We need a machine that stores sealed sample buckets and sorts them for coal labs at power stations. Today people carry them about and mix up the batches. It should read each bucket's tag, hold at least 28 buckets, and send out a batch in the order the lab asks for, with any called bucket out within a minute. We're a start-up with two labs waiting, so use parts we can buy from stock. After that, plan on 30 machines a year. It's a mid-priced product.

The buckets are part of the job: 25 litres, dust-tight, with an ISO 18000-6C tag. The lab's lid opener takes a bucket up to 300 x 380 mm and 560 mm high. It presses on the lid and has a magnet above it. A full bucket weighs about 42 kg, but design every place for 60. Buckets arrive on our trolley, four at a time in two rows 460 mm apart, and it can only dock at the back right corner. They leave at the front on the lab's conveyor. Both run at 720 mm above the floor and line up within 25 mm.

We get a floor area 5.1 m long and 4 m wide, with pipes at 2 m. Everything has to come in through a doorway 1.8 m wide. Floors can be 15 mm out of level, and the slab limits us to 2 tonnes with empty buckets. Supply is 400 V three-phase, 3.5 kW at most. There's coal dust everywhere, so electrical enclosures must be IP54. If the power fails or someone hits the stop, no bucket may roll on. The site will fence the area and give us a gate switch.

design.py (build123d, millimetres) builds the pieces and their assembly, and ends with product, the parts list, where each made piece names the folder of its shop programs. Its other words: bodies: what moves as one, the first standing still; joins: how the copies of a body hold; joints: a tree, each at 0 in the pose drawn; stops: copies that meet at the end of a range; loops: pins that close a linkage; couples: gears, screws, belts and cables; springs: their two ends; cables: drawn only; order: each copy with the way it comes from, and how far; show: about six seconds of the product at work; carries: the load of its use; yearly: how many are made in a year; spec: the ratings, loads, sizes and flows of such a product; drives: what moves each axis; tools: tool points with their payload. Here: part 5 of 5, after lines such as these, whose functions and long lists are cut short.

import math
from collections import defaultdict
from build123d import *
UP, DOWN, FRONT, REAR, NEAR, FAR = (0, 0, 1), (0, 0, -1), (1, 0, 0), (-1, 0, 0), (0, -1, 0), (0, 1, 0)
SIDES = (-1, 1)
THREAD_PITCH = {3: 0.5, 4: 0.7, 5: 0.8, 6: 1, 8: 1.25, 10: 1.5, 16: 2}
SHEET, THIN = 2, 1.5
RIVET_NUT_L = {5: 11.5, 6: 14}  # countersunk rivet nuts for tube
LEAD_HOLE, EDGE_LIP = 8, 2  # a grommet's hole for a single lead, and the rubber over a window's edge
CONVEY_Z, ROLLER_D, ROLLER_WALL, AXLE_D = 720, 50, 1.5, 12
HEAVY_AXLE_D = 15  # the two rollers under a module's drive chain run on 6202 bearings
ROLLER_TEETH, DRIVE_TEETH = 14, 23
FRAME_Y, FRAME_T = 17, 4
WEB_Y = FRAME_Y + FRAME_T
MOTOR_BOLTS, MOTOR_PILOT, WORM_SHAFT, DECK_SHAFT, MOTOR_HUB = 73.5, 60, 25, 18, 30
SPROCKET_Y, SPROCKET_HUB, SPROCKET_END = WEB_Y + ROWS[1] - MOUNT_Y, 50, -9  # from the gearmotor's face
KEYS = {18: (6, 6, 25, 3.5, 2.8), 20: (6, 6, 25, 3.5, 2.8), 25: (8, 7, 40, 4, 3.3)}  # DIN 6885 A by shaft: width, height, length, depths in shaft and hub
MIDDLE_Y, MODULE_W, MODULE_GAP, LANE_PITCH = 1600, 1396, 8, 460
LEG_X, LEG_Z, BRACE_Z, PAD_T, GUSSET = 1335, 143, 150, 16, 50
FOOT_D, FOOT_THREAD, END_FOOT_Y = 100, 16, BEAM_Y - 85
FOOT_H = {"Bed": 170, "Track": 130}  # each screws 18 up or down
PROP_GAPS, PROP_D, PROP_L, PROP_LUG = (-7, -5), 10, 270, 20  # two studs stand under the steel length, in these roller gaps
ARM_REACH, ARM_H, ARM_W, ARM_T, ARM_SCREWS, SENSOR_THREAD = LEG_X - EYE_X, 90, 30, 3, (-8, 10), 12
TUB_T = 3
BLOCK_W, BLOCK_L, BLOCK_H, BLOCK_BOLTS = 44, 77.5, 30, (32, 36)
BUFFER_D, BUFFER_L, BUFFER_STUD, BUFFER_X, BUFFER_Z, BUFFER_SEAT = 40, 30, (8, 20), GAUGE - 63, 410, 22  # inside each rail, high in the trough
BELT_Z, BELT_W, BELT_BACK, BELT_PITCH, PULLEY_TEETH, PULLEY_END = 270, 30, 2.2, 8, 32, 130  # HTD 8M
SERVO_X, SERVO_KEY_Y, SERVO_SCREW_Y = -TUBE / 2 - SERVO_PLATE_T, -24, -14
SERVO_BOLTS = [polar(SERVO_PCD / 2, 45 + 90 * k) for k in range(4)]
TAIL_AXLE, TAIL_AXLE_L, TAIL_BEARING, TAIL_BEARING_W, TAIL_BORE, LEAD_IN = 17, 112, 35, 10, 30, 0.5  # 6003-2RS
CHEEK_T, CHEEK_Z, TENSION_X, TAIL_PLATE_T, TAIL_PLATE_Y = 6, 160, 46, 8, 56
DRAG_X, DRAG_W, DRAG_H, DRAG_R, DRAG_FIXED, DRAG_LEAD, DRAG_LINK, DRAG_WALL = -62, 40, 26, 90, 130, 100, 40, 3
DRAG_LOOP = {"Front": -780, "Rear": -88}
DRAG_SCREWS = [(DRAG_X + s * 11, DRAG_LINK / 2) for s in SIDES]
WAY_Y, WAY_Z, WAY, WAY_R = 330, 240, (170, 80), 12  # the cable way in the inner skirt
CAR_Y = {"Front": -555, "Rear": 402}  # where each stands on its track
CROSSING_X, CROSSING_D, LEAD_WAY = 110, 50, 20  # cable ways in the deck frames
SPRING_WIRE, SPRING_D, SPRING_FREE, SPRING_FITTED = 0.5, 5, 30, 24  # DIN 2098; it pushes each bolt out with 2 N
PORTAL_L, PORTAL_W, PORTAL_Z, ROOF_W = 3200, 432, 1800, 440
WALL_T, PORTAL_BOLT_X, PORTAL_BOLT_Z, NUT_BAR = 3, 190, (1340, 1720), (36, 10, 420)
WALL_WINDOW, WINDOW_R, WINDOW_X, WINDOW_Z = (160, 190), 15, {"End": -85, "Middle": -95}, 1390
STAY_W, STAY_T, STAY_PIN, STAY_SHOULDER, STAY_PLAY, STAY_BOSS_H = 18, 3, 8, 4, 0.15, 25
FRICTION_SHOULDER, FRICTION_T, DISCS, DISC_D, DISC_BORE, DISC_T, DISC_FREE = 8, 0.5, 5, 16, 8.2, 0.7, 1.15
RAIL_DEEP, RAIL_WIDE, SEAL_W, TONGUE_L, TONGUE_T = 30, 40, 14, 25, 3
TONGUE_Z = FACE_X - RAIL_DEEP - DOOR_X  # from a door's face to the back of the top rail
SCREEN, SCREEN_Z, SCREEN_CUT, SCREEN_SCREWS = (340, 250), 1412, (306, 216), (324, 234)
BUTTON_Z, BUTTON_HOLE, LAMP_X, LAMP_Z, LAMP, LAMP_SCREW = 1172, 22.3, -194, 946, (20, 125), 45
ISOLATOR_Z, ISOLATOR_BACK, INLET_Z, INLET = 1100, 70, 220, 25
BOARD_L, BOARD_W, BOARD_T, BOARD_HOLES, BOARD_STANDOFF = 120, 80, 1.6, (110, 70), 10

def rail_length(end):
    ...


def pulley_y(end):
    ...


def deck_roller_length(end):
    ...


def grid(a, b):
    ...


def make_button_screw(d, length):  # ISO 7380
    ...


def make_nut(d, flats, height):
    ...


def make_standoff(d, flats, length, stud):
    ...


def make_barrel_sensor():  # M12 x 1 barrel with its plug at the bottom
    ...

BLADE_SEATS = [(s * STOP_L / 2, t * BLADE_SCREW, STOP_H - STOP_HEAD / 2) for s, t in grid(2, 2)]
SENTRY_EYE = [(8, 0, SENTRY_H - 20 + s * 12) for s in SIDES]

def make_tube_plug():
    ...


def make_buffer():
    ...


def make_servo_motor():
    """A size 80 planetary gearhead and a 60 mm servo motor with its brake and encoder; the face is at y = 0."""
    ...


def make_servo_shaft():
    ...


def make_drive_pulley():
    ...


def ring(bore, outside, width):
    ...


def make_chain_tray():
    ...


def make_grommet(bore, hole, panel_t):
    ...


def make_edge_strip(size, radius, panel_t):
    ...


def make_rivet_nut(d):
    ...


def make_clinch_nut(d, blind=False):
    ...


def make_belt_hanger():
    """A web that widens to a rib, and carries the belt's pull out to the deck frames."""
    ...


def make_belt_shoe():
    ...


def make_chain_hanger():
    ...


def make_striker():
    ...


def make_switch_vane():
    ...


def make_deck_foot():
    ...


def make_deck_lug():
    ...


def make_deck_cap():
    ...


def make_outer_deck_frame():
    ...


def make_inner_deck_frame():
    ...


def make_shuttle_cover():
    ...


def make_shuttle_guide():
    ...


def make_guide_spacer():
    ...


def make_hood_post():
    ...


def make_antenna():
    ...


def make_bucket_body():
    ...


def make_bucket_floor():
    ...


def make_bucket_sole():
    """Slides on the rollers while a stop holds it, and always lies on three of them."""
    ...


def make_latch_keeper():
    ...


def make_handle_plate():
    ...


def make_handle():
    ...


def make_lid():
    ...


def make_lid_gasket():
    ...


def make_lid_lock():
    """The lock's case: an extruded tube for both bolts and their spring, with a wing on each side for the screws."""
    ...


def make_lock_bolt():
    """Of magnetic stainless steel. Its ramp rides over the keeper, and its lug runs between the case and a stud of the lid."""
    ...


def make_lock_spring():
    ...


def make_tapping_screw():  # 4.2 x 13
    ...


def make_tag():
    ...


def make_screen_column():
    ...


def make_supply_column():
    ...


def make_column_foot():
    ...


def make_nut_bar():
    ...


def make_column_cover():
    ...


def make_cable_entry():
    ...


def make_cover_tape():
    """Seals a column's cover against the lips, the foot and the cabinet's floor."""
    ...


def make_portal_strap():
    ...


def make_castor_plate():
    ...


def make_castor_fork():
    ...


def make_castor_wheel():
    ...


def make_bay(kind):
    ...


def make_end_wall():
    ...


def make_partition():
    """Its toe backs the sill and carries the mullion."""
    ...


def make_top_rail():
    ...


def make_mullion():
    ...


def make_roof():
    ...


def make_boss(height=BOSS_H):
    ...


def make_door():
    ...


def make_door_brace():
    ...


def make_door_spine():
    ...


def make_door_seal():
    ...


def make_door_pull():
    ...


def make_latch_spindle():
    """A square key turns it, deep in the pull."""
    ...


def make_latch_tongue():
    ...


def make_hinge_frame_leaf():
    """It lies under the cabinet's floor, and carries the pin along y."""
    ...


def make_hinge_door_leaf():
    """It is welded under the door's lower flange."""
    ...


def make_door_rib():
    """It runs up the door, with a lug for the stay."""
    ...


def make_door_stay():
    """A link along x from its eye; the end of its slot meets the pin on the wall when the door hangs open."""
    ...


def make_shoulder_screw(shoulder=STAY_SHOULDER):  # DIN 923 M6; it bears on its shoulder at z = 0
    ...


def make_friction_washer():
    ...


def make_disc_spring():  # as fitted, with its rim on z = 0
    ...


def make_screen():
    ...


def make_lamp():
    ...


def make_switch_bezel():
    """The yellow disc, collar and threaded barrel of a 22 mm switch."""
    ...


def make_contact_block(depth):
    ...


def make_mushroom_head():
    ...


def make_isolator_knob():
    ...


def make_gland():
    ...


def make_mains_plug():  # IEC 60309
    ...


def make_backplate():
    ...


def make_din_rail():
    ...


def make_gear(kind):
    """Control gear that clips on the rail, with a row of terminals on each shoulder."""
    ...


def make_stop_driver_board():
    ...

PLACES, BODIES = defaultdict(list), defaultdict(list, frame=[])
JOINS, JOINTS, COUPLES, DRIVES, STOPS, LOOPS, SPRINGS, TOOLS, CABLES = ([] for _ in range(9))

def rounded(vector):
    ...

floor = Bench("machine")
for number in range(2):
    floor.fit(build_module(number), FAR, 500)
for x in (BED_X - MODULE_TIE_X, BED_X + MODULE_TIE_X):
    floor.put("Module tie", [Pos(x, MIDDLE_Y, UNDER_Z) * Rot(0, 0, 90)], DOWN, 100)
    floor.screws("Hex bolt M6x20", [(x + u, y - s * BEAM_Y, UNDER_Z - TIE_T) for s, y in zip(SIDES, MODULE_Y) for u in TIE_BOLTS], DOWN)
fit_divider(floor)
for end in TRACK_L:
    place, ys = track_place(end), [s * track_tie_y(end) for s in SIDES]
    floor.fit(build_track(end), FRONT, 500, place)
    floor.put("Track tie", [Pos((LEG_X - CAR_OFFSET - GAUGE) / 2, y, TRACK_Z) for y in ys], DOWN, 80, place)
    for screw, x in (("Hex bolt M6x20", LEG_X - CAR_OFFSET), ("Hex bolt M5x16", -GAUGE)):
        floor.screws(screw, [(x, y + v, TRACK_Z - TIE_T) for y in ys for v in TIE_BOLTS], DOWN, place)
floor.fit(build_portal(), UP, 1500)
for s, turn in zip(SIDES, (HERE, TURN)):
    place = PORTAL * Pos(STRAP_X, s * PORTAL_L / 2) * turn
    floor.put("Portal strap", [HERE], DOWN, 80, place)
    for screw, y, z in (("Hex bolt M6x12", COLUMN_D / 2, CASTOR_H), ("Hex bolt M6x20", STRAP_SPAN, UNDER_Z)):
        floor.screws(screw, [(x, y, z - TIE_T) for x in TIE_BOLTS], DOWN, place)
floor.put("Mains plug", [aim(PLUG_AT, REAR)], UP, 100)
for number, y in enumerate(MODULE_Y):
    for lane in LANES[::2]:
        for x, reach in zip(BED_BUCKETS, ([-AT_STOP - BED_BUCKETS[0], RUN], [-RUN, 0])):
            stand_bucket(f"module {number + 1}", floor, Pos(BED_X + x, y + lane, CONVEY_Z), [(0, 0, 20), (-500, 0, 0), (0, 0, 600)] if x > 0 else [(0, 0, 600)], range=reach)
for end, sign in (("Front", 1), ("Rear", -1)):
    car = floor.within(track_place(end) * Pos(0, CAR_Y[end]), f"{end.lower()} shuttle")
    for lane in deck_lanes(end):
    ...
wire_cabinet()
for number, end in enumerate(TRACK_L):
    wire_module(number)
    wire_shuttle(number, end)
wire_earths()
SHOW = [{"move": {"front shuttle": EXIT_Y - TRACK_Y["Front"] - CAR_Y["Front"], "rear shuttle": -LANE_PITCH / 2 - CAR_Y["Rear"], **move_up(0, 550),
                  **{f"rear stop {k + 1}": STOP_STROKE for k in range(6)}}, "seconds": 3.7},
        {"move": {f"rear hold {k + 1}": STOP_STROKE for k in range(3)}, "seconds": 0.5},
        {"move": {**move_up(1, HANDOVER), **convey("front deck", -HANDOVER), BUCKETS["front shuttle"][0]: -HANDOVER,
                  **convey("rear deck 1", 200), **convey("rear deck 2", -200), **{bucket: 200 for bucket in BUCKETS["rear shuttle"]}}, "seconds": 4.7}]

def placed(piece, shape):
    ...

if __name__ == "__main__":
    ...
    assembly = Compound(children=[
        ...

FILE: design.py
        *placed("Chain tray", make_chain_tray()),  # Chain tray
        *placed("Belt hanger", make_belt_hanger()),  # Belt hanger
        *placed("Belt shoe", make_belt_shoe()),  # Belt shoe
        *placed("Chain hanger", make_chain_hanger()),  # Chain hanger
        *placed("Switch vane", make_switch_vane()),  # Switch vane
        *placed("Striker", make_striker()),  # Striker
        *placed("Outer deck frame", make_outer_deck_frame()),  # Outer deck frame
        *placed("Inner deck frame", make_inner_deck_frame()),  # Inner deck frame
        *placed("Deck foot", make_deck_foot()),  # Deck foot
        *placed("Deck cap", make_deck_cap()),  # Deck cap
        *placed("Deck lug", make_deck_lug()),  # Deck lug
        *placed("Shuttle cover", make_shuttle_cover()),  # Shuttle cover
        *placed("Shuttle guide", make_shuttle_guide()),  # Shuttle guide
        *placed("Guide spacer", make_guide_spacer()),  # Guide spacer
        *placed("Hood post", make_hood_post()),  # Hood post
        *placed("Tube plug", make_tube_plug()),  # Tube plug
        *placed("Buffer", make_buffer()),  # Buffer
        *placed("Servo motor", make_servo_motor()),  # Servo motor
        *placed("Servo shaft", make_servo_shaft()),  # Servo shaft
        *placed("Drive pulley", make_drive_pulley()),  # Drive pulley
        *placed("Bearing outer ring", ring(23.2, TAIL_BEARING, TAIL_BEARING_W)),  # Bearing outer ring
        *placed("Bearing inner ring", ring(TAIL_AXLE, 22.8, TAIL_BEARING_W)),  # Bearing inner ring
        *placed("Proximity switch", make_barrel_sensor()),  # Proximity switch
        *placed("Antenna", make_antenna()),  # Antenna
        *placed("Clinch nut M3", make_clinch_nut(3)),  # Clinch nut M3
        *placed("Clinch nut M5", make_clinch_nut(5)),  # Clinch nut M5
        *placed("Clinch nut M6", make_clinch_nut(6)),  # Clinch nut M6
        *placed("Clinch nut M8", make_clinch_nut(8)),  # Clinch nut M8
        *placed("Blind clinch nut M5", make_clinch_nut(5, blind=True)),  # Blind clinch nut M5
        *placed("Rivet nut M5", make_rivet_nut(5)),  # Rivet nut M5
        *placed("Rivet nut M6", make_rivet_nut(6)),  # Rivet nut M6
        *placed("Lead grommet", make_grommet(5, LEAD_HOLE, SHEET)),  # Lead grommet
        *placed("Frame grommet", make_grommet(17, LEAD_WAY, FRAME_T)),  # Frame grommet
        *placed("Crossing grommet", make_grommet(44, CROSSING_D, FRAME_T)),  # Crossing grommet
        *placed("Way edge strip", make_edge_strip(WAY, WAY_R, SHEET)),  # Way edge strip
        *placed("Wall edge strip", make_edge_strip(WALL_WINDOW, WINDOW_R, WALL_T)),  # Wall edge strip
        *placed("Cable entry", make_cable_entry()),  # Cable entry
        *placed("Cover tape", make_cover_tape()),  # Cover tape
        *placed("Grommet", make_grommet(36, 44, TUB_T)),  # Grommet
        *placed("Nut M8", make_nut(8, 13, 6.8)),  # Nut M8
        *placed("Bright button screw M5x12", make_button_screw(5, 12)),  # Bright button screw M5x12
        *placed("Bucket body", make_bucket_body()),  # Bucket body
        *placed("Bucket floor", make_bucket_floor()),  # Bucket floor
        *placed("Latch keeper", make_latch_keeper()),  # Latch keeper
        *placed("Bucket sole", make_bucket_sole()),  # Bucket sole
        *placed("Handle plate", make_handle_plate()),  # Handle plate
        *placed("Handle", make_handle()),  # Handle
        *placed("Lid", make_lid()),  # Lid

        *placed("Lid gasket", make_lid_gasket()),  # Lid gasket
        *placed("Lid lock", make_lid_lock()),  # Lid lock
        *placed("Lock bolt", make_lock_bolt()),  # Lock bolt
        *placed("Lock spring", make_lock_spring()),  # Lock spring
        *placed("Tag", make_tag()),  # Tag
        *placed("Tapping screw", make_tapping_screw()),  # Tapping screw
        *placed("Screen column", make_screen_column()),  # Screen column
        *placed("Supply column", make_supply_column()),  # Supply column
        *placed("Column foot", make_column_foot()),  # Column foot
        *placed("Nut bar", make_nut_bar()),  # Nut bar
        *placed("Column cover", make_column_cover()),  # Column cover
        *placed("Portal strap", make_portal_strap()),  # Portal strap
        *placed("End bay", make_bay("End")),  # End bay
        *placed("Middle bay", make_bay("Middle")),  # Middle bay
        *placed("End wall", make_end_wall()),  # End wall
        *placed("Partition", make_partition()),  # Partition
        *placed("Top rail", make_top_rail()),  # Top rail
        *placed("Mullion", make_mullion()),  # Mullion
        *placed("Roof", make_roof()),  # Roof
        *placed("Boss", make_boss()),  # Boss
        *placed("Stay boss", make_boss(STAY_BOSS_H)),  # Stay boss
        *placed("Door", make_door()),  # Door
        *placed("Door brace", make_door_brace()),  # Door brace
        *placed("Door spine", make_door_spine()),  # Door spine
        *placed("Door rib", make_door_rib()),  # Door rib
        *placed("Door stay", make_door_stay()),  # Door stay
        *placed("Backplate", make_backplate()),  # Backplate
        *placed("Stop driver board", make_stop_driver_board()),  # Stop driver board
        *placed("Castor plate", make_castor_plate()),  # Castor plate
        *placed("Castor fork", make_castor_fork()),  # Castor fork
        *placed("Castor wheel", make_castor_wheel()),  # Castor wheel
        *placed("Door seal", make_door_seal()),  # Door seal
        *placed("Door pull", make_door_pull()),  # Door pull
        *placed("Latch spindle", make_latch_spindle()),  # Latch spindle
        *placed("Latch tongue", make_latch_tongue()),  # Latch tongue
        *placed("Hinge frame leaf", make_hinge_frame_leaf()),  # Hinge frame leaf
        *placed("Hinge door leaf", make_hinge_door_leaf()),  # Hinge door leaf
        *placed("Shoulder screw", make_shoulder_screw()),  # Shoulder screw
        *placed("Friction screw", make_shoulder_screw(FRICTION_SHOULDER)),  # Friction screw
        *placed("Friction washer", make_friction_washer()),  # Friction washer
        *placed("Disc spring", make_disc_spring()),  # Disc spring
        *placed("Screen", make_screen()),  # Screen
        *placed("Status lamp", make_lamp()),  # Status lamp
        *placed("Stop button", make_mushroom_head()),  # Stop button
        *placed("Stop button bezel", make_switch_bezel()),  # Stop button bezel
        *placed("Stop button contacts", make_contact_block(47)),  # Stop button contacts
        *placed("Isolator", make_isolator_knob()),  # Isolator
        *placed("Isolator bezel", make_switch_bezel()),  # Isolator bezel
        *placed("Isolator contacts", make_contact_block(ISOLATOR_BACK)),  # Isolator contacts
        *placed("Mains gland", make_gland()),  # Mains gland
        *placed("Gland nut", make_nut(INLET, 32, 6)),  # Gland nut
        *placed("Mains plug", make_mains_plug()),  # Mains plug
        *placed("DIN rail", make_din_rail()),  # DIN rail
        *placed("Standoff M3x10", make_standoff(3, 5.5, BOARD_STANDOFF, 6)),  # Standoff M3x10
        *placed("Controller", make_gear("Controller")),  # Controller
        *placed("I/O module", make_gear("I/O module")),  # I/O module
        *placed("Motion controller", make_gear("Motion controller")),  # Motion controller
        *placed("Network switch", make_gear("Network switch")),  # Network switch
        *placed("Tag reader", make_gear("Tag reader")),  # Tag reader
        *placed("Inverter", make_gear("Inverter")),  # Inverter
        *placed("Servo drive", make_gear("Servo drive")),  # Servo drive
        *placed("Breaker", make_gear("Breaker")),  # Breaker
        *placed("Mains filter", make_gear("Mains filter")),  # Mains filter
        *placed("Contactor", make_gear("Contactor")),  # Contactor
        *placed("Safety relay", make_gear("Safety relay")),  # Safety relay
        *placed("Power supply", make_gear("Power supply")),  # Power supply
        *placed("Terminal row", make_gear("Terminal row")),  # Terminal row
        *placed("Signal terminal row", make_gear("Signal terminal row")),  # Signal terminal row
    ])

S235, DC01, DX51D, STAINLESS = "mild steel S235", "steel DC01", "galvanised steel DX51D", "stainless steel 304"
S355, C45, AL6061, AL6063, POM = "structural steel S355", "steel C45", "aluminium 6061-T6", "aluminium 6063-T6", "acetal (POM)"
GREY, MID_GREY, WHITE = "#50535c paint", "#77787a paint", "#dededc paint"
WORM_GEARMOTOR = "gear motor 0.75 kW 400 V 1400 rpm, worm 40:1, size 63, 140 N m, with spring brake and encoder"
DECK_GEARMOTOR = "gear motor 90 W 400 V 1380 rpm, spur 30:1, 90 mm square, with spring brake"
SERVO = "servo motor 0.4 kW 400 V 3000 rpm, 1.27 N m, absolute encoder, spring brake 24 V, planetary gearhead 30:1"
CASTOR = "swivel castor 80 x 30 polyurethane, plate 100 x 85, 120 kg"
HINGE = "butt hinge 80 mm, one leaf to weld and one to screw"
STOP_BUTTON = "emergency stop button 22 mm, 40 mm head, twist release, 2 NC 24 V 3 A, yellow disc 60"
ISOLATOR = "main switch 25 A 400 V, 3-pole with earth terminal, central fixing 22 mm"
STOP_ACTUATOR = "guided electric linear actuator 24 V 20 W, 100 N, side load 500 N, stroke 30, spring return to the extended position"
DOOR_PULL = "recessed pull 135 x 30 with quarter-turn latch, IP54, snap-in, panel 1.5"


def made(folder, material, finish, **words):
    return {"folder": folder, "material": material, "finish": finish, **words}


def bought(name, material, finish, grams, *threads, **words):
    return {"bought": name, "material": material, "finish": finish, "grams": grams, **({"threads": list(threads)} if threads else {}), **words}


def tapped(d, points, way, depth, pitch=None):
    return [{"male": False, "d": d, "pitch": pitch or THREAD_PITCH[d], "from": list(point), "to": rounded(Vector(point) + Vector(way) * depth)} for point in points]


def stud(d, start, stop, pitch=None):
    return {"male": True, "d": d, "pitch": pitch or THREAD_PITCH[d], "from": [0, 0, start], "to": [0, 0, stop]}


def roller_part(length, axle=False, d=AXLE_D):
    name = f"conveyor roller 50 x 1.5 x {length:g}, ball bearings{' 6202' * (d == HEAVY_AXLE_D)}, double sprocket 08B 14 teeth, axle {d} with M8 ends"
    if axle:
        return bought(name, "steel", "zinc steel", round(40 + 0.89 * (d / AXLE_D) ** 2 * length), *tapped(8, [(0, 0, 0)], FAR, 20), *tapped(8, [(0, length, 0)], NEAR, 20))
    return bought(name, "steel", "zinc steel", round(420 + 1.8 * length))


def sprocket_part(bore, grams):
    width, *_, rise = KEYS[bore]
    screw = tapped(6, [(0, SPROCKET_END - 9, SPROCKET_HUB / 2)], DOWN, (SPROCKET_HUB - bore) / 2 - rise)
    return bought(f"sprocket 08B-1, {DRIVE_TEETH} teeth, bore {bore}, keyway {width}", "steel C45", "steel", grams, *screw)


def foot_part(height, grams):
    return bought(f"levelling foot M16, {height} high, base {FOOT_D}, 800 kg", "steel", "blackened steel", grams, stud(FOOT_THREAD, 36, height))


def rivet_nut_part(d, grams):
    return bought(f"blind rivet nut M{d}, countersunk head, sheet 1.5-4, steel", "steel", "zinc steel", grams, *tapped(d, [(0, 0, -d)], DOWN, RIVET_NUT_L[d] - d))


def rail_name(end):
    return f"profile rail and carriage 20, standard, {rail_length(end)} long, 17.8 kN, black chrome"


def belt_name(end):
    return f"timing belt HTD 8M, {BELT_W} wide, steel cords, endless, {4 * pulley_y(end) + PULLEY_TEETH * BELT_PITCH:g} long"


def chain_name(end):
    length = DRAG_FIXED + CAR_Y[end] + DRAG_LEAD - 2 * DRAG_LOOP[end] + math.pi * DRAG_R
    return f"cable chain 34 x 20 inside, bend radius {DRAG_R}, {round(length / DRAG_LINK)} links, with end brackets"


MOTOR_THREADS = tapped(8, [(x, 0, z) for x, z in grid(MOTOR_BOLTS, MOTOR_BOLTS)], FAR, 14)
SENSOR_BARREL = stud(SENSOR_THREAD, -20, 29, 1)

product = {
    "name": "Sample bucket sorting system",
    "yearly": 30,
    "pieces": {
        "Bed beam": made("bed_beam", S235, GREY),
        "Cross beam": made("cross_beam", S235, GREY),
        "Stringer": made("stringer", S235, GREY),
        "Leg": made("leg", S235, GREY),
        "Leg brace": made("leg_brace", S235, GREY),
        "Foot pad": made("foot_pad", S235, GREY, threads=tapped(FOOT_THREAD, [(0, 0, 0)], DOWN, PAD_T)),
        "Gusset": made("gusset", S235, GREY),
        "Guide post": made("guide_post", S235, GREY),
        "End post": made("end_post", S235, GREY),
        "Prop lug": made("prop_lug", S235, GREY, threads=tapped(PROP_D, [(0, 0, 0)], UP, PROP_LUG)),
        "Guide prop": {"bought": f"ROD M{PROP_D}x{PROP_L}", "finish": "zinc steel"},
        "Stop anvil": made("stop_anvil", S355, GREY),
        "Cable trough": made("cable_trough", S235, GREY),
        "Side plate": made("side_plate", S235, GREY),
        "Bed end panel": made("bed_end_panel", DC01, GREY),
        "Bed skirt": made("bed_skirt", DC01, GREY),
        "Sensor skirt": made("sensor_skirt", DC01, GREY),
        "Divider": made("divider", DC01, GREY),
        "Divider spacer": made("divider_spacer", S235, "zinc steel"),
        "Bed guide": made("bed_guide", AL6063, "aluminium"),
        "Rear divider guide": made("rear_divider_guide", AL6063, "aluminium"),
        "Front divider guide": made("front_divider_guide", AL6063, "aluminium"),
        "Steel guide": made("steel_guide", S235, MID_GREY),
        "Motor bracket": made("motor_bracket", S235, GREY),
        "Motor guard": made("motor_guard", DC01, GREY),
        "Guard back": made("guard_back", DC01, GREY),
        "Module tie": made("module_tie", S235, GREY),
        "Track tie": made("track_tie", S235, GREY),
        "Short rub bar": made("short_rub_bar", AL6063, "aluminium"),
        "Plain guide housing": made("plain_guide_housing", AL6063, MID_GREY),
        "Plain rub bar": made("plain_rub_bar", AL6063, "aluminium"),
        "Long guide housing": made("long_guide_housing", AL6063, MID_GREY),
        "Long rub bar": made("long_rub_bar", AL6063, "aluminium"),
        "Deck guide housing": made("deck_guide_housing", AL6063, MID_GREY),
        "Deck rub bar": made("deck_rub_bar", AL6063, "aluminium"),
        "Deck guide post": made("deck_guide_post", AL6061, "aluminium"),
        "Guide end": made("guide_end", "ABS", "#77787a plastic"),
        "Stop blade": made("stop_blade", S355, "zinc steel"),
        "Sensor arm": made("sensor_arm", S235, "zinc steel", threads=tapped(SENSOR_THREAD, [(-ARM_REACH, 0, ARM_H)], DOWN, ARM_T, 1)),
        "Photocell post": made("photocell_post", STAINLESS, "stainless steel"),
        "Bed roller": roller_part(MODULE_W - 2 * WEB_Y),
        "Bed roller axle": roller_part(MODULE_W - 2 * WEB_Y, axle=True),
        "Heavy roller": roller_part(MODULE_W - 2 * WEB_Y, d=HEAVY_AXLE_D),
        "Heavy roller axle": roller_part(MODULE_W - 2 * WEB_Y, axle=True, d=HEAVY_AXLE_D),
        "Front roller": roller_part(deck_roller_length("Front")),
        "Front roller axle": roller_part(deck_roller_length("Front"), axle=True),
        "Rear roller": roller_part(deck_roller_length("Rear")),
        "Rear roller axle": roller_part(deck_roller_length("Rear"), axle=True),
        "Chain loop": bought("roller chain 08B-1, 26 links", "steel", "grey steel", 230),
        "Drive chain": bought("roller chain 08B-1, 50 links", "steel", "grey steel", 445),
        "Worm drive sprocket": sprocket_part(WORM_SHAFT, 740),
        "Deck drive sprocket": sprocket_part(DECK_SHAFT, 620),
        "Worm gearmotor": bought(WORM_GEARMOTOR, "aluminium", "#8e98a3 paint", 18000, *MOTOR_THREADS),
        "Worm gearmotor shaft": bought(WORM_GEARMOTOR, "steel", "steel", 900),
        "Deck gearmotor": bought(DECK_GEARMOTOR, "aluminium", "#8e98a3 paint", 4800, *MOTOR_THREADS),
        "Deck gearmotor shaft": bought(DECK_GEARMOTOR, "steel", "steel", 600),
        "Stop actuator": bought(STOP_ACTUATOR, "aluminium", "aluminium", 1100),
        "Stop slide": bought(STOP_ACTUATOR, "steel", "steel", 450, *tapped(6, BLADE_SEATS[:2], FRONT, 14), *tapped(6, BLADE_SEATS[2:], REAR, 14)),
        "Lane photocell": bought("photoelectric sensor M12, background suppression 300 mm, 24 V 0.5 W", "brass", "nickel", 30, SENSOR_BARREL),
        "Block photocell": bought("photoelectric sensor, block, diffuse, 24 V 0.5 W", "ABS", "#a9c42a plastic", 30, *tapped(3, SENTRY_EYE, FAR, 9)),
        "Junction box": bought("junction box IP67 with 15 keyed M12 sockets, 4 A a pin, and a gland M16 to 19 terminals, 10 A", "PA6", "black plastic", 400),
        "Bed levelling foot": foot_part(FOOT_H["Bed"], 550),
        "Track levelling foot": foot_part(FOOT_H["Track"], 490),
        "Key 6x6": bought("parallel key DIN6885 A 6 x 6 x 25", "steel C45", "steel", 7),
        "Key 8x7": bought("parallel key DIN6885 A 8 x 7 x 40", "steel C45", "steel", 17),
        "Flange bolt M8x16": bought("flange bolt DIN6921 M8 x 16, serrated, 8.8", "steel", "zinc steel", 14, stud(8, 0, -16)),
        "Earth stud": bought("earthing weld stud M6 x 16 with ring lugs, toothed washer and nut", "steel", "zinc steel", 12),
        "Lock nut M6": {"bought": "ISO7040 M6"},
        "Standoff M6x15": bought("male-female hexagon standoff M6 x 15 + 10", "steel", "zinc steel", 10, stud(6, 0, -10), *tapped(6, [(0, 0, 15)], DOWN, 12)),
        "Nut M16": {"bought": "ISO4032 M16", "finish": "blackened steel"},
        "Nut M10": {"bought": "ISO4032 M10"},
        "Thin nut M12x1": {"bought": "ISO4035 M12x1"},
        "Cap screw M3x6": {"bought": "ISO4762 M3x6"},
        "Cap screw M3x8": {"bought": "ISO4762 M3x8"},
        "Cap screw M4x6": {"bought": "ISO4762 M4x6"},
        "Cap screw M5x8": {"bought": "ISO4762 M5x8"},
        "Cap screw M5x10": {"bought": "ISO4762 M5x10"},
        "Cap screw M5x16": {"bought": "ISO4762 M5x16"},
        "Cap screw M6x12": {"bought": "ISO4762 M6x12"},
        "Cap screw M6x16": {"bought": "ISO4762 M6x16"},
        "Cap screw M6x20": {"bought": "ISO4762 M6x20"},
        "Cap screw M6x30": {"bought": "ISO4762 M6x30"},
        "Cap screw M6x50": {"bought": "ISO4762 M6x50"},
        "Cap screw M6x55": {"bought": "ISO4762 M6x55"},
        "Cap screw M8x16": {"bought": "ISO4762 M8x16"},
        "Button screw M5x6": {"bought": "ISO7380 M5x6", "finish": "blackened steel"},
        "Button screw M5x8": {"bought": "ISO7380 M5x8", "finish": "blackened steel"},
        "Button screw M5x10": {"bought": "ISO7380 M5x10", "finish": "blackened steel"},
        "Button screw M5x12": {"bought": "ISO7380 M5x12", "finish": "blackened steel"},
        "Button screw M5x20": {"bought": "ISO7380 M5x20", "finish": "zinc steel"},
        "Button screw M6x10": {"bought": "ISO7380 M6x10", "finish": "blackened steel"},
        "Button screw M6x16": {"bought": "ISO7380 M6x16", "finish": "blackened steel"},
        "Hex bolt M5x16": {"bought": "ISO4017 M5x16"},
        "Hex bolt M6x12": {"bought": "ISO4017 M6x12"},
        "Hex bolt M6x16": {"bought": "ISO4017 M6x16"},
        "Hex bolt M6x20": {"bought": "ISO4017 M6x20"},
        "Hex bolt M8x12": {"bought": "ISO4017 M8x12"},
        "Hex bolt M8x16": {"bought": "ISO4017 M8x16"},
        "Hex bolt M8x70": {"bought": "ISO4017 M8x70"},
        "Hex bolt M10x16": {"bought": "ISO4017 M10x16"},
        "Sunk screw M5x16": {"bought": "ISO10642 M5x16"},
        "Sunk screw M5x20": {"bought": "ISO10642 M5x20"},
        "Sunk screw M5x60": {"bought": "ISO10642 M5x60"},
        "Dark sunk screw M5x16": {"bought": "ISO10642 M5x16", "finish": "grey steel"},
        "Set screw M6x10": {"bought": "ISO4026 M6x10"},
        "Set screw M6x12": {"bought": "ISO4026 M6x12"},
        "Front rail beam": made("front_rail_beam", S235, GREY),
        "Front rail seat": made("front_rail_seat", S235, GREY),
        "Front sill": made("front_sill", S235, GREY),
        "Front inner skirt": made("front_inner_skirt", DC01, GREY),
        "Front outer skirt": made("front_outer_skirt", DC01, GREY),
        "Front tub": made("front_tub", S235, GREY),
        "Front hood": made("front_hood", DC01, WHITE),
        "Front pane": made("front_pane", "acrylic", "#8b8886 plastic"),
        "Front rail": bought(rail_name("Front"), "bearing steel", "blackened steel", round(2.21 * rail_length("Front"))),
        "Front rail block": bought(rail_name("Front"), "bearing steel", "ground steel", 300, *tapped(5, [(x, y, BLOCK_H) for x, y in grid(*BLOCK_BOLTS)], DOWN, 6)),
        "Front belt": bought(belt_name("Front"), "TPU", "#6d6d6b rubber", round(0.8 * pulley_y("Front")), flexible=True),
        "Front cable chain": bought(chain_name("Front"), "PA6", "black plastic", 900),
        "Front chain end": bought(chain_name("Front"), "steel", "blackened steel", 80, *tapped(5, [(x - DRAG_X, y, 0) for x, y in DRAG_SCREWS], DOWN, DRAG_WALL)),
        "Rear rail beam": made("rear_rail_beam", S235, GREY),
        "Rear rail seat": made("rear_rail_seat", S235, GREY),
        "Rear sill": made("rear_sill", S235, GREY),
        "Rear inner skirt": made("rear_inner_skirt", DC01, GREY),
        "Rear outer skirt": made("rear_outer_skirt", DC01, GREY),
        "Rear tub": made("rear_tub", S235, GREY),
        "Rear hood": made("rear_hood", DC01, WHITE),
        "Rear pane": made("rear_pane", "acrylic", "#8b8886 plastic"),
        "Rear rail": bought(rail_name("Rear"), "bearing steel", "blackened steel", round(2.21 * rail_length("Rear"))),
        "Rear rail block": bought(rail_name("Rear"), "bearing steel", "ground steel", 300, *tapped(5, [(x, y, BLOCK_H) for x, y in grid(*BLOCK_BOLTS)], DOWN, 6)),
        "Rear belt": bought(belt_name("Rear"), "TPU", "#6d6d6b rubber", round(0.8 * pulley_y("Rear")), flexible=True),
        "Rear cable chain": bought(chain_name("Rear"), "PA6", "black plastic", 650),
        "Rear chain end": bought(chain_name("Rear"), "steel", "blackened steel", 80, *tapped(5, [(x - DRAG_X, y, 0) for x, y in DRAG_SCREWS], DOWN, DRAG_WALL)),
        "Sleeper": made("sleeper", S235, GREY),
        "Pillar": made("pillar", S235, GREY),
        "End tie": made("end_tie", S235, GREY),
        "Skirt stub": made("skirt_stub", S235, GREY),
        "Fence stub": made("fence_stub", S235, GREY),
        "Buffer plate": made("buffer_plate", S235, GREY),
        "Track end skirt": made("track_end_skirt", DC01, GREY),
        "Fence rail": made("fence_rail", S235, GREY),
        "Fence post": made("fence_post", S235, GREY),
        "Fence foot": made("fence_foot", S235, GREY),
        "Servo plate": made("servo_plate", S235, GREY),
        "Servo cover": made("servo_cover", DC01, GREY),
        "Tail cheek": made("tail_cheek", S235, GREY),
        "Tail plate": made("tail_plate", S235, GREY),
        "Tail drum": made("tail_drum", AL6061, "aluminium"),
        "Tail axle": made("tail_axle", C45, "blackened steel", threads=tapped(8, [(0, -TAIL_AXLE / 2, s * TENSION_X) for s in SIDES], FAR, TAIL_AXLE)),
        "Tail sleeve": made("tail_sleeve", AL6061, "aluminium"),
        "Belt clamp": made("belt_clamp", AL6061, "aluminium"),
        "Chain tray": made("chain_tray", S235, GREY),
        "Belt hanger": made("belt_hanger", S235, GREY),
        "Belt shoe": made("belt_shoe", S235, GREY),
        "Chain hanger": made("chain_hanger", S235, GREY),
        "Switch vane": made("switch_vane", S235, GREY),
        "Striker": made("striker", S235, GREY),
        "Outer deck frame": made("outer_deck_frame", S235, GREY),
        "Inner deck frame": made("inner_deck_frame", S235, GREY),
        "Deck foot": made("deck_foot", S235, GREY),
        "Deck cap": made("deck_cap", S235, GREY),
        "Deck lug": made("deck_lug", S235, GREY),
        "Shuttle cover": made("shuttle_cover", DC01, GREY),
        "Shuttle guide": made("shuttle_guide", AL6063, "aluminium"),
        "Guide spacer": made("guide_spacer", AL6061, GREY),
        "Hood post": made("hood_post", S235, GREY),
        "Tube plug": bought("ribbed plug for square tube 40 x 40 x 2", "LDPE", "black plastic", 12),
        "Buffer": bought("rubber buffer 40 x 30, 70 Shore A, stud M8", "rubber", "black rubber", 70, stud(BUFFER_STUD[0], 0, -BUFFER_STUD[1])),
        "Servo motor": bought(SERVO, "aluminium", "#25272a paint", 4300, *tapped(6, [(x, 0, z) for x, z in SERVO_BOLTS], FAR, 12)),
        "Servo shaft": bought(SERVO, "steel", "steel", 500),
        "Drive pulley": bought("timing pulley HTD 8M, 32 teeth, 30 mm belt, bore 20, keyway", "steel C45", "blackened steel", 1300, *tapped(6, [(0, SERVO_SCREW_Y, SPROCKET_HUB / 2)], DOWN, 12)),
        "Bearing outer ring": {"bought": "BEARING 6003"},
        "Bearing inner ring": {"bought": "BEARING 6003"},
        "Proximity switch": bought("inductive proximity switch M12, 4 mm, 24 V 0.3 W", "brass", "nickel", 30, SENSOR_BARREL),
        "Antenna": bought("UHF tag antenna 170 x 170, ISO 18000-6C, 50 ohm", "ABS", "#e8e8e4 plastic", 450),
        "Clinch nut M3": {"bought": "CLINCH M3"},
        "Clinch nut M5": {"bought": "CLINCH M5"},
        "Clinch nut M6": {"bought": "CLINCH M6"},
        "Clinch nut M8": bought("self-clinching nut M8, knurled and undercut shank", "steel", "zinc steel", 4, *tapped(8, [(0, 0, -0.9)], UP, 6.4)),
        "Blind clinch nut M5": bought("self-clinching blind nut M5, knurled and undercut shank", "stainless steel", "stainless steel", 3, *tapped(5, [(0, 0, -0.9)], UP, 9.9)),
        "Rivet nut M5": rivet_nut_part(5, 1.6),
        "Rivet nut M6": rivet_nut_part(6, 3.4),
        "Lead grommet": bought("rubber grommet 5 x 8, panel 2", "rubber EPDM", "black rubber", 0.4),
        "Frame grommet": bought("rubber grommet 17 x 20, panel 4", "rubber EPDM", "black rubber", 1.5),
        "Crossing grommet": bought("rubber grommet 44 x 50, panel 4", "rubber EPDM", "black rubber", 5),
        "Way edge strip": bought("grommet strip for sheet edges, panel 2, 480 long", "rubber EPDM", "black rubber", 12),
        "Wall edge strip": bought("grommet strip for sheet edges, panel 3, 675 long", "rubber EPDM", "black rubber", 19),
        "Cable entry": bought("membrane cable entry 132 x 50, snap-in, IP54, panel 1.5", "rubber EPDM", "black rubber", 38),
        "Cover tape": bought("self-adhesive EPDM foam tape 30 x 2.2, 3.2 m", "foam", "black foam", 25),
        "Grommet": bought("rubber grommet 36 x 44, panel 3", "rubber EPDM", "black rubber", 8),
        "Nut M8": {"bought": "ISO4032 M8"},
        "Bright button screw M5x12": {"bought": "ISO7380 M5x12", "finish": "zinc steel"},
        "Bucket body": made("bucket_body", STAINLESS, "stainless steel"),
        "Bucket floor": made("bucket_floor", STAINLESS, "stainless steel"),
        "Latch keeper": made("latch_keeper", STAINLESS, "stainless steel"),
        "Bucket sole": made("bucket_sole", POM, "#25272a plastic"),
        "Handle plate": made("handle_plate", STAINLESS, "stainless steel"),
        "Handle": made("handle", STAINLESS, "stainless steel"),
        "Lid": made("lid", "ABS", "#484b55 plastic"),
        "Lid gasket": made("lid_gasket", "foam", "black foam"),
        "Lid lock": made("lid_lock", AL6063, "aluminium"),
        "Lock bolt": made("lock_bolt", "stainless steel 430", "stainless steel"),
        "Lock spring": bought(f"compression spring DIN 2098, {SPRING_WIRE} x {SPRING_D} x {SPRING_FREE} free, 12.5 coils, 0.35 N/mm", "stainless spring steel 301", "stainless steel", 0.4),
        "Tag": bought("UHF disc tag 34 x 3, ISO 18000-6C, passive", "PA6", "black plastic", 4),
        "Tapping screw": {"bought": "TAPPING 4.2x13"},
        "Screen column": made("screen_column", DC01, GREY),
        "Supply column": made("supply_column", DC01, GREY),
        "Column foot": made("column_foot", S235, GREY),
        "Nut bar": made("nut_bar", S235, GREY),
        "Column cover": made("column_cover", DC01, GREY),
        "Portal strap": made("portal_strap", S235, GREY),
        "End bay": made("end_bay", DC01, GREY),
        "Middle bay": made("middle_bay", DC01, GREY),
        "End wall": made("end_wall", S235, GREY),
        "Partition": made("partition", S235, GREY),
        "Top rail": made("top_rail", S235, GREY),
        "Mullion": made("mullion", S235, GREY),
        "Roof": made("roof", DC01, GREY),
        "Boss": made("boss", S235, GREY),
        "Stay boss": made("stay_boss", S235, GREY),
        "Door": made("door", DC01, WHITE),
        "Door brace": made("door_brace", S235, WHITE),
        "Door spine": made("door_spine", S235, WHITE),
        "Door rib": made("door_rib", S235, WHITE),
        "Door stay": made("door_stay", S235, "zinc steel"),
        "Backplate": made("backplate", DX51D, "zinc steel"),
        "Stop driver board": made("stop_driver_board", "FR4", "green plastic"),
        "Castor plate": bought(CASTOR, "steel", "blackened steel", 295),
        "Castor fork": bought(CASTOR, "steel", "#3c3e44 paint", 300),
        "Castor wheel": bought(CASTOR, "PA6", "#2e3034 plastic", 130),
        "Door seal": bought("self-adhesive hollow EPDM sponge seal 14 x 22, 30 N/m, 3.1 m", "foam", "black foam", 190),
        "Door pull": bought(DOOR_PULL, "PA6", "#6b6c6e plastic", 35),
        "Latch spindle": bought(DOOR_PULL, "steel", "blackened steel", 28, stud(6, TONGUE_Z - TONGUE_T, TONGUE_Z - 11)),
        "Latch tongue": bought("cam 25 long for a quarter-turn latch, with lead-in ramps", "steel", "zinc steel", 13),
        "Hinge frame leaf": bought(HINGE, "steel", "blackened steel", 65),
        "Hinge door leaf": bought(HINGE, "steel", "blackened steel", 15),
        "Shoulder screw": bought("pan head screw with shoulder 8 x 4, M6, DIN 923", "steel", "blackened steel", 7, stud(6, 0, -9)),
        "Friction screw": bought("pan head screw with shoulder 8 x 8, M6, DIN 923, with locking patch", "steel", "blackened steel", 8.5, stud(6, 0, -9)),
        "Friction washer": bought(f"friction washer {DISC_BORE} x {STAY_W} x {FRICTION_T}, hard brass", "brass", "brass", 0.9),
        "Disc spring": bought(f"disc spring DIN 2093, {DISC_D} x {DISC_BORE} x {DISC_T}, {DISC_FREE} free, 640 N", "spring steel", "blackened steel", 0.8),
        "Screen": bought("touch panel 15 inch, IP65 front, Ethernet, 24 V 25 W", "aluminium", "#151515 paint", 3200, *tapped(4, [(x, y, 0) for x, y in grid(*SCREEN_SCREWS)], UP, 6)),
        "Status lamp": bought("LED signal bar 125 x 20, 24 V 2 W", "PC", "#c9cacb plastic", 25, *tapped(3, [(0, s * LAMP_SCREW, 0) for s in SIDES], UP, 5.5)),
        "Stop button": bought(STOP_BUTTON, "PA6", "#e3201b plastic", 14),
        "Stop button bezel": bought(STOP_BUTTON, "PA6", "#f2c40f plastic", 20, stud(22, -0.5, -13, 1.5)),
        "Stop button contacts": bought(STOP_BUTTON, "PA6", "grey plastic", 47, *tapped(22, [(0, 0, -SHEET)], DOWN, 12, 1.5)),
        "Isolator": bought(ISOLATOR, "PA6", "#e3201b plastic", 14),
        "Isolator bezel": bought(ISOLATOR, "PA6", "#f2c40f plastic", 20, stud(22, -0.5, -13, 1.5)),
        "Isolator contacts": bought(ISOLATOR, "PA6", "grey plastic", 70, *tapped(22, [(0, 0, -SHEET)], DOWN, 12, 1.5)),
        "Mains gland": bought("cable gland M25, clamps 9 to 14, IP68", "PA6", "black plastic", 20, stud(INLET, 0, -10, 1.5)),
        "Gland nut": bought("lock nut M25 x 1.5 for cable glands", "PA6", "black plastic", 4, *tapped(INLET, [(0, 0, 0)], UP, 6, 1.5)),
        "Mains plug": bought("plug IEC 60309 16 A 400 V 3P+N+E", "PA6", "#c0281e plastic", 170),
        "DIN rail": bought("top-hat rail EN 60715 35 x 7.5, 800 long", "steel", "zinc steel", 270),
        "Standoff M3x10": bought("male-female hexagon standoff M3 x 10 + 6", "brass", "nickel", 2, stud(3, 0, -6), *tapped(3, [(0, 0, BOARD_STANDOFF)], DOWN, 8)),
        "Controller": bought("programmable controller, 14 inputs, 10 outputs, Ethernet, 24 V 12 W, for DIN rail", "PC-ABS V0", "#4b5560 plastic", 540),
        "I/O module": bought("digital module, 16 inputs, 16 outputs 0.5 A, 24 V 4 W, for DIN rail", "PC-ABS V0", "#4b5560 plastic", 300),
        "Motion controller": bought("motion controller, EtherCAT, 8 axes, 24 V 8 W, for DIN rail", "PC-ABS V0", "#4b5560 plastic", 380),
        "Network switch": bought("Ethernet switch, 5 ports, 24 V 3 W, for DIN rail", "PC-ABS V0", "#2f5f8a plastic", 200),
        "Tag reader": bought("UHF tag reader, 4 antenna ports, ISO 18000-6C, 24 V 10 W, for DIN rail", "PC-ABS V0", "#b9bcc0 plastic", 450),
        "Inverter": bought("frequency inverter 400 V 0.75 kW, 2.2 A, 3.3 A peak, brake output, encoder input, for DIN rail", "PC-ABS V0", "#303236 plastic", 900),
        "Servo drive": bought("servo drive 400 V 0.4 kW, 1.5 A, 5 A peak, brake output, for DIN rail", "PC-ABS V0", "#303236 plastic", 1200),
        "Breaker": bought("circuit breaker 3-pole C10, 400 V, with 30 mA type B earth leakage trip, for DIN rail", "PC-ABS V0", "#e6e6e2 plastic", 380),
        "Mains filter": bought("mains filter 3-phase 400 V 10 A, for DIN rail", "PC-ABS V0", "#b9bcc0 plastic", 600),
        "Contactor": bought("contactor 4-pole 400 V 25 A, 25 A at 24 V DC, coil 24 V 4 W, mirror contact, for DIN rail", "PC-ABS V0", "#d5d7d6 plastic", 320),
        "Safety relay": bought("safety relay, two channels, monitored reset, 24 V 2 W, for DIN rail", "PC-ABS V0", "#f2c40f plastic", 190),
        "Power supply": bought("power supply 400 V to 24 V 30 A, 720 W, for DIN rail", "PC-ABS V0", "#b9bcc0 plastic", 1500),
        "Terminal row": bought("row of 20 terminal blocks 4 mm2 with fuse holders, earth blocks and end stops, for DIN rail", "PC-ABS V0", "#9a9d9f plastic", 260),
        "Signal terminal row": bought("row of 24 three-level terminal blocks 1.5 mm2, 5 fuse holders 6 mm2 and end stops, for DIN rail", "PC-ABS V0", "#9a9d9f plastic", 340),
    },
    "bodies": dict(BODIES),
    "joins": JOINS,
    "joints": JOINTS,
    "stops": STOPS,
    "loops": LOOPS,
    "springs": SPRINGS,
    "couples": COUPLES,
    # A module's 140 N m give 3400 N at the rollers. Two full lanes of 60 kg buckets slip with 2100 N, or 2700 N with the chains' losses.
    "drives": DRIVES,
    "tools": TOOLS,
    "order": floor.steps,
    # Rails: 400 V 3~ 10 A (3.5 kW) from plug, isolator and breaker. The 24 V 30 A supply hangs on the breaker, and feeds fused terminals.
    # The drives' 400 V, after the filter, and the stops' 24 V hang behind two contactors in series.
    # Module motors (2 A, 3 A peak, with brake): inverters 1 and 2, by 4 x 1 + 2 x 0.5 through the far column and the troughs; their encoders by shielded pairs beside them.
    # Deck motors (0.4 A, with brake): inverters 3 to 5, by 4 x 0.5 + 2 x 0.5 through far column, troughs and cable chains.
    # Servos (1.5 A, 5 A peak, with 24 V brake): servo drives 1 and 2, which have their own 24 V leads from the supply, by 4 x 0.75 + 2 x 0.5; their absolute encoders by shielded pairs.
    # Stops (24 V 0.85 A each, drawn down while powered): four driver boards of six channels, one to each end of a module, by the signal terminal row, a trunk of 16 x 0.34 + 3 x 0.75 to each of the bed's four junction boxes, and M12 leads.
    # The I/O modules hang on the controller's bus. The safety relay's reset is an output of the controller, given at the screen.
    # Antennas: the tag reader, by 50 ohm coaxial leads. Screen: 24 V and Ethernet. Status lamp: an output of the controller. There is no fan: the cabinet's 5 m2 of steel shed its 250 W.
    # Earth: from the mains cord to the far column's stud, and on to a stud on each bay, door, column, module and track; each shuttle by its deck motor's earth core.
    # Stop button: both channels of the safety relay, which drops both contactors; that cuts all drives, sets their spring brakes and lets the stops' springs raise the blades.
    # The shuttles run in the open, so the plant fences them in, and its gate switch lies in series with the stop button; fence and switch are left out
    "cables": CABLES,
    "carries": [{"on": ["Heavy roller-1", "Heavy roller-2", "Bed roller-5"], "newtons": 600}, {"on": [f"Front roller-{k}" for k in (5, 6, 7)], "newtons": 600}],  # a 60 kg bucket
    # The mass is an estimate: 1431 kg for the empty machine and 7 kg for each of 13 empty buckets.
    "spec": {"size": [None, None, PORTAL_Z], "grams": 1522000, "volts": 400, "watts": 3500, "ip": 54},
    "show": SHOW,
}
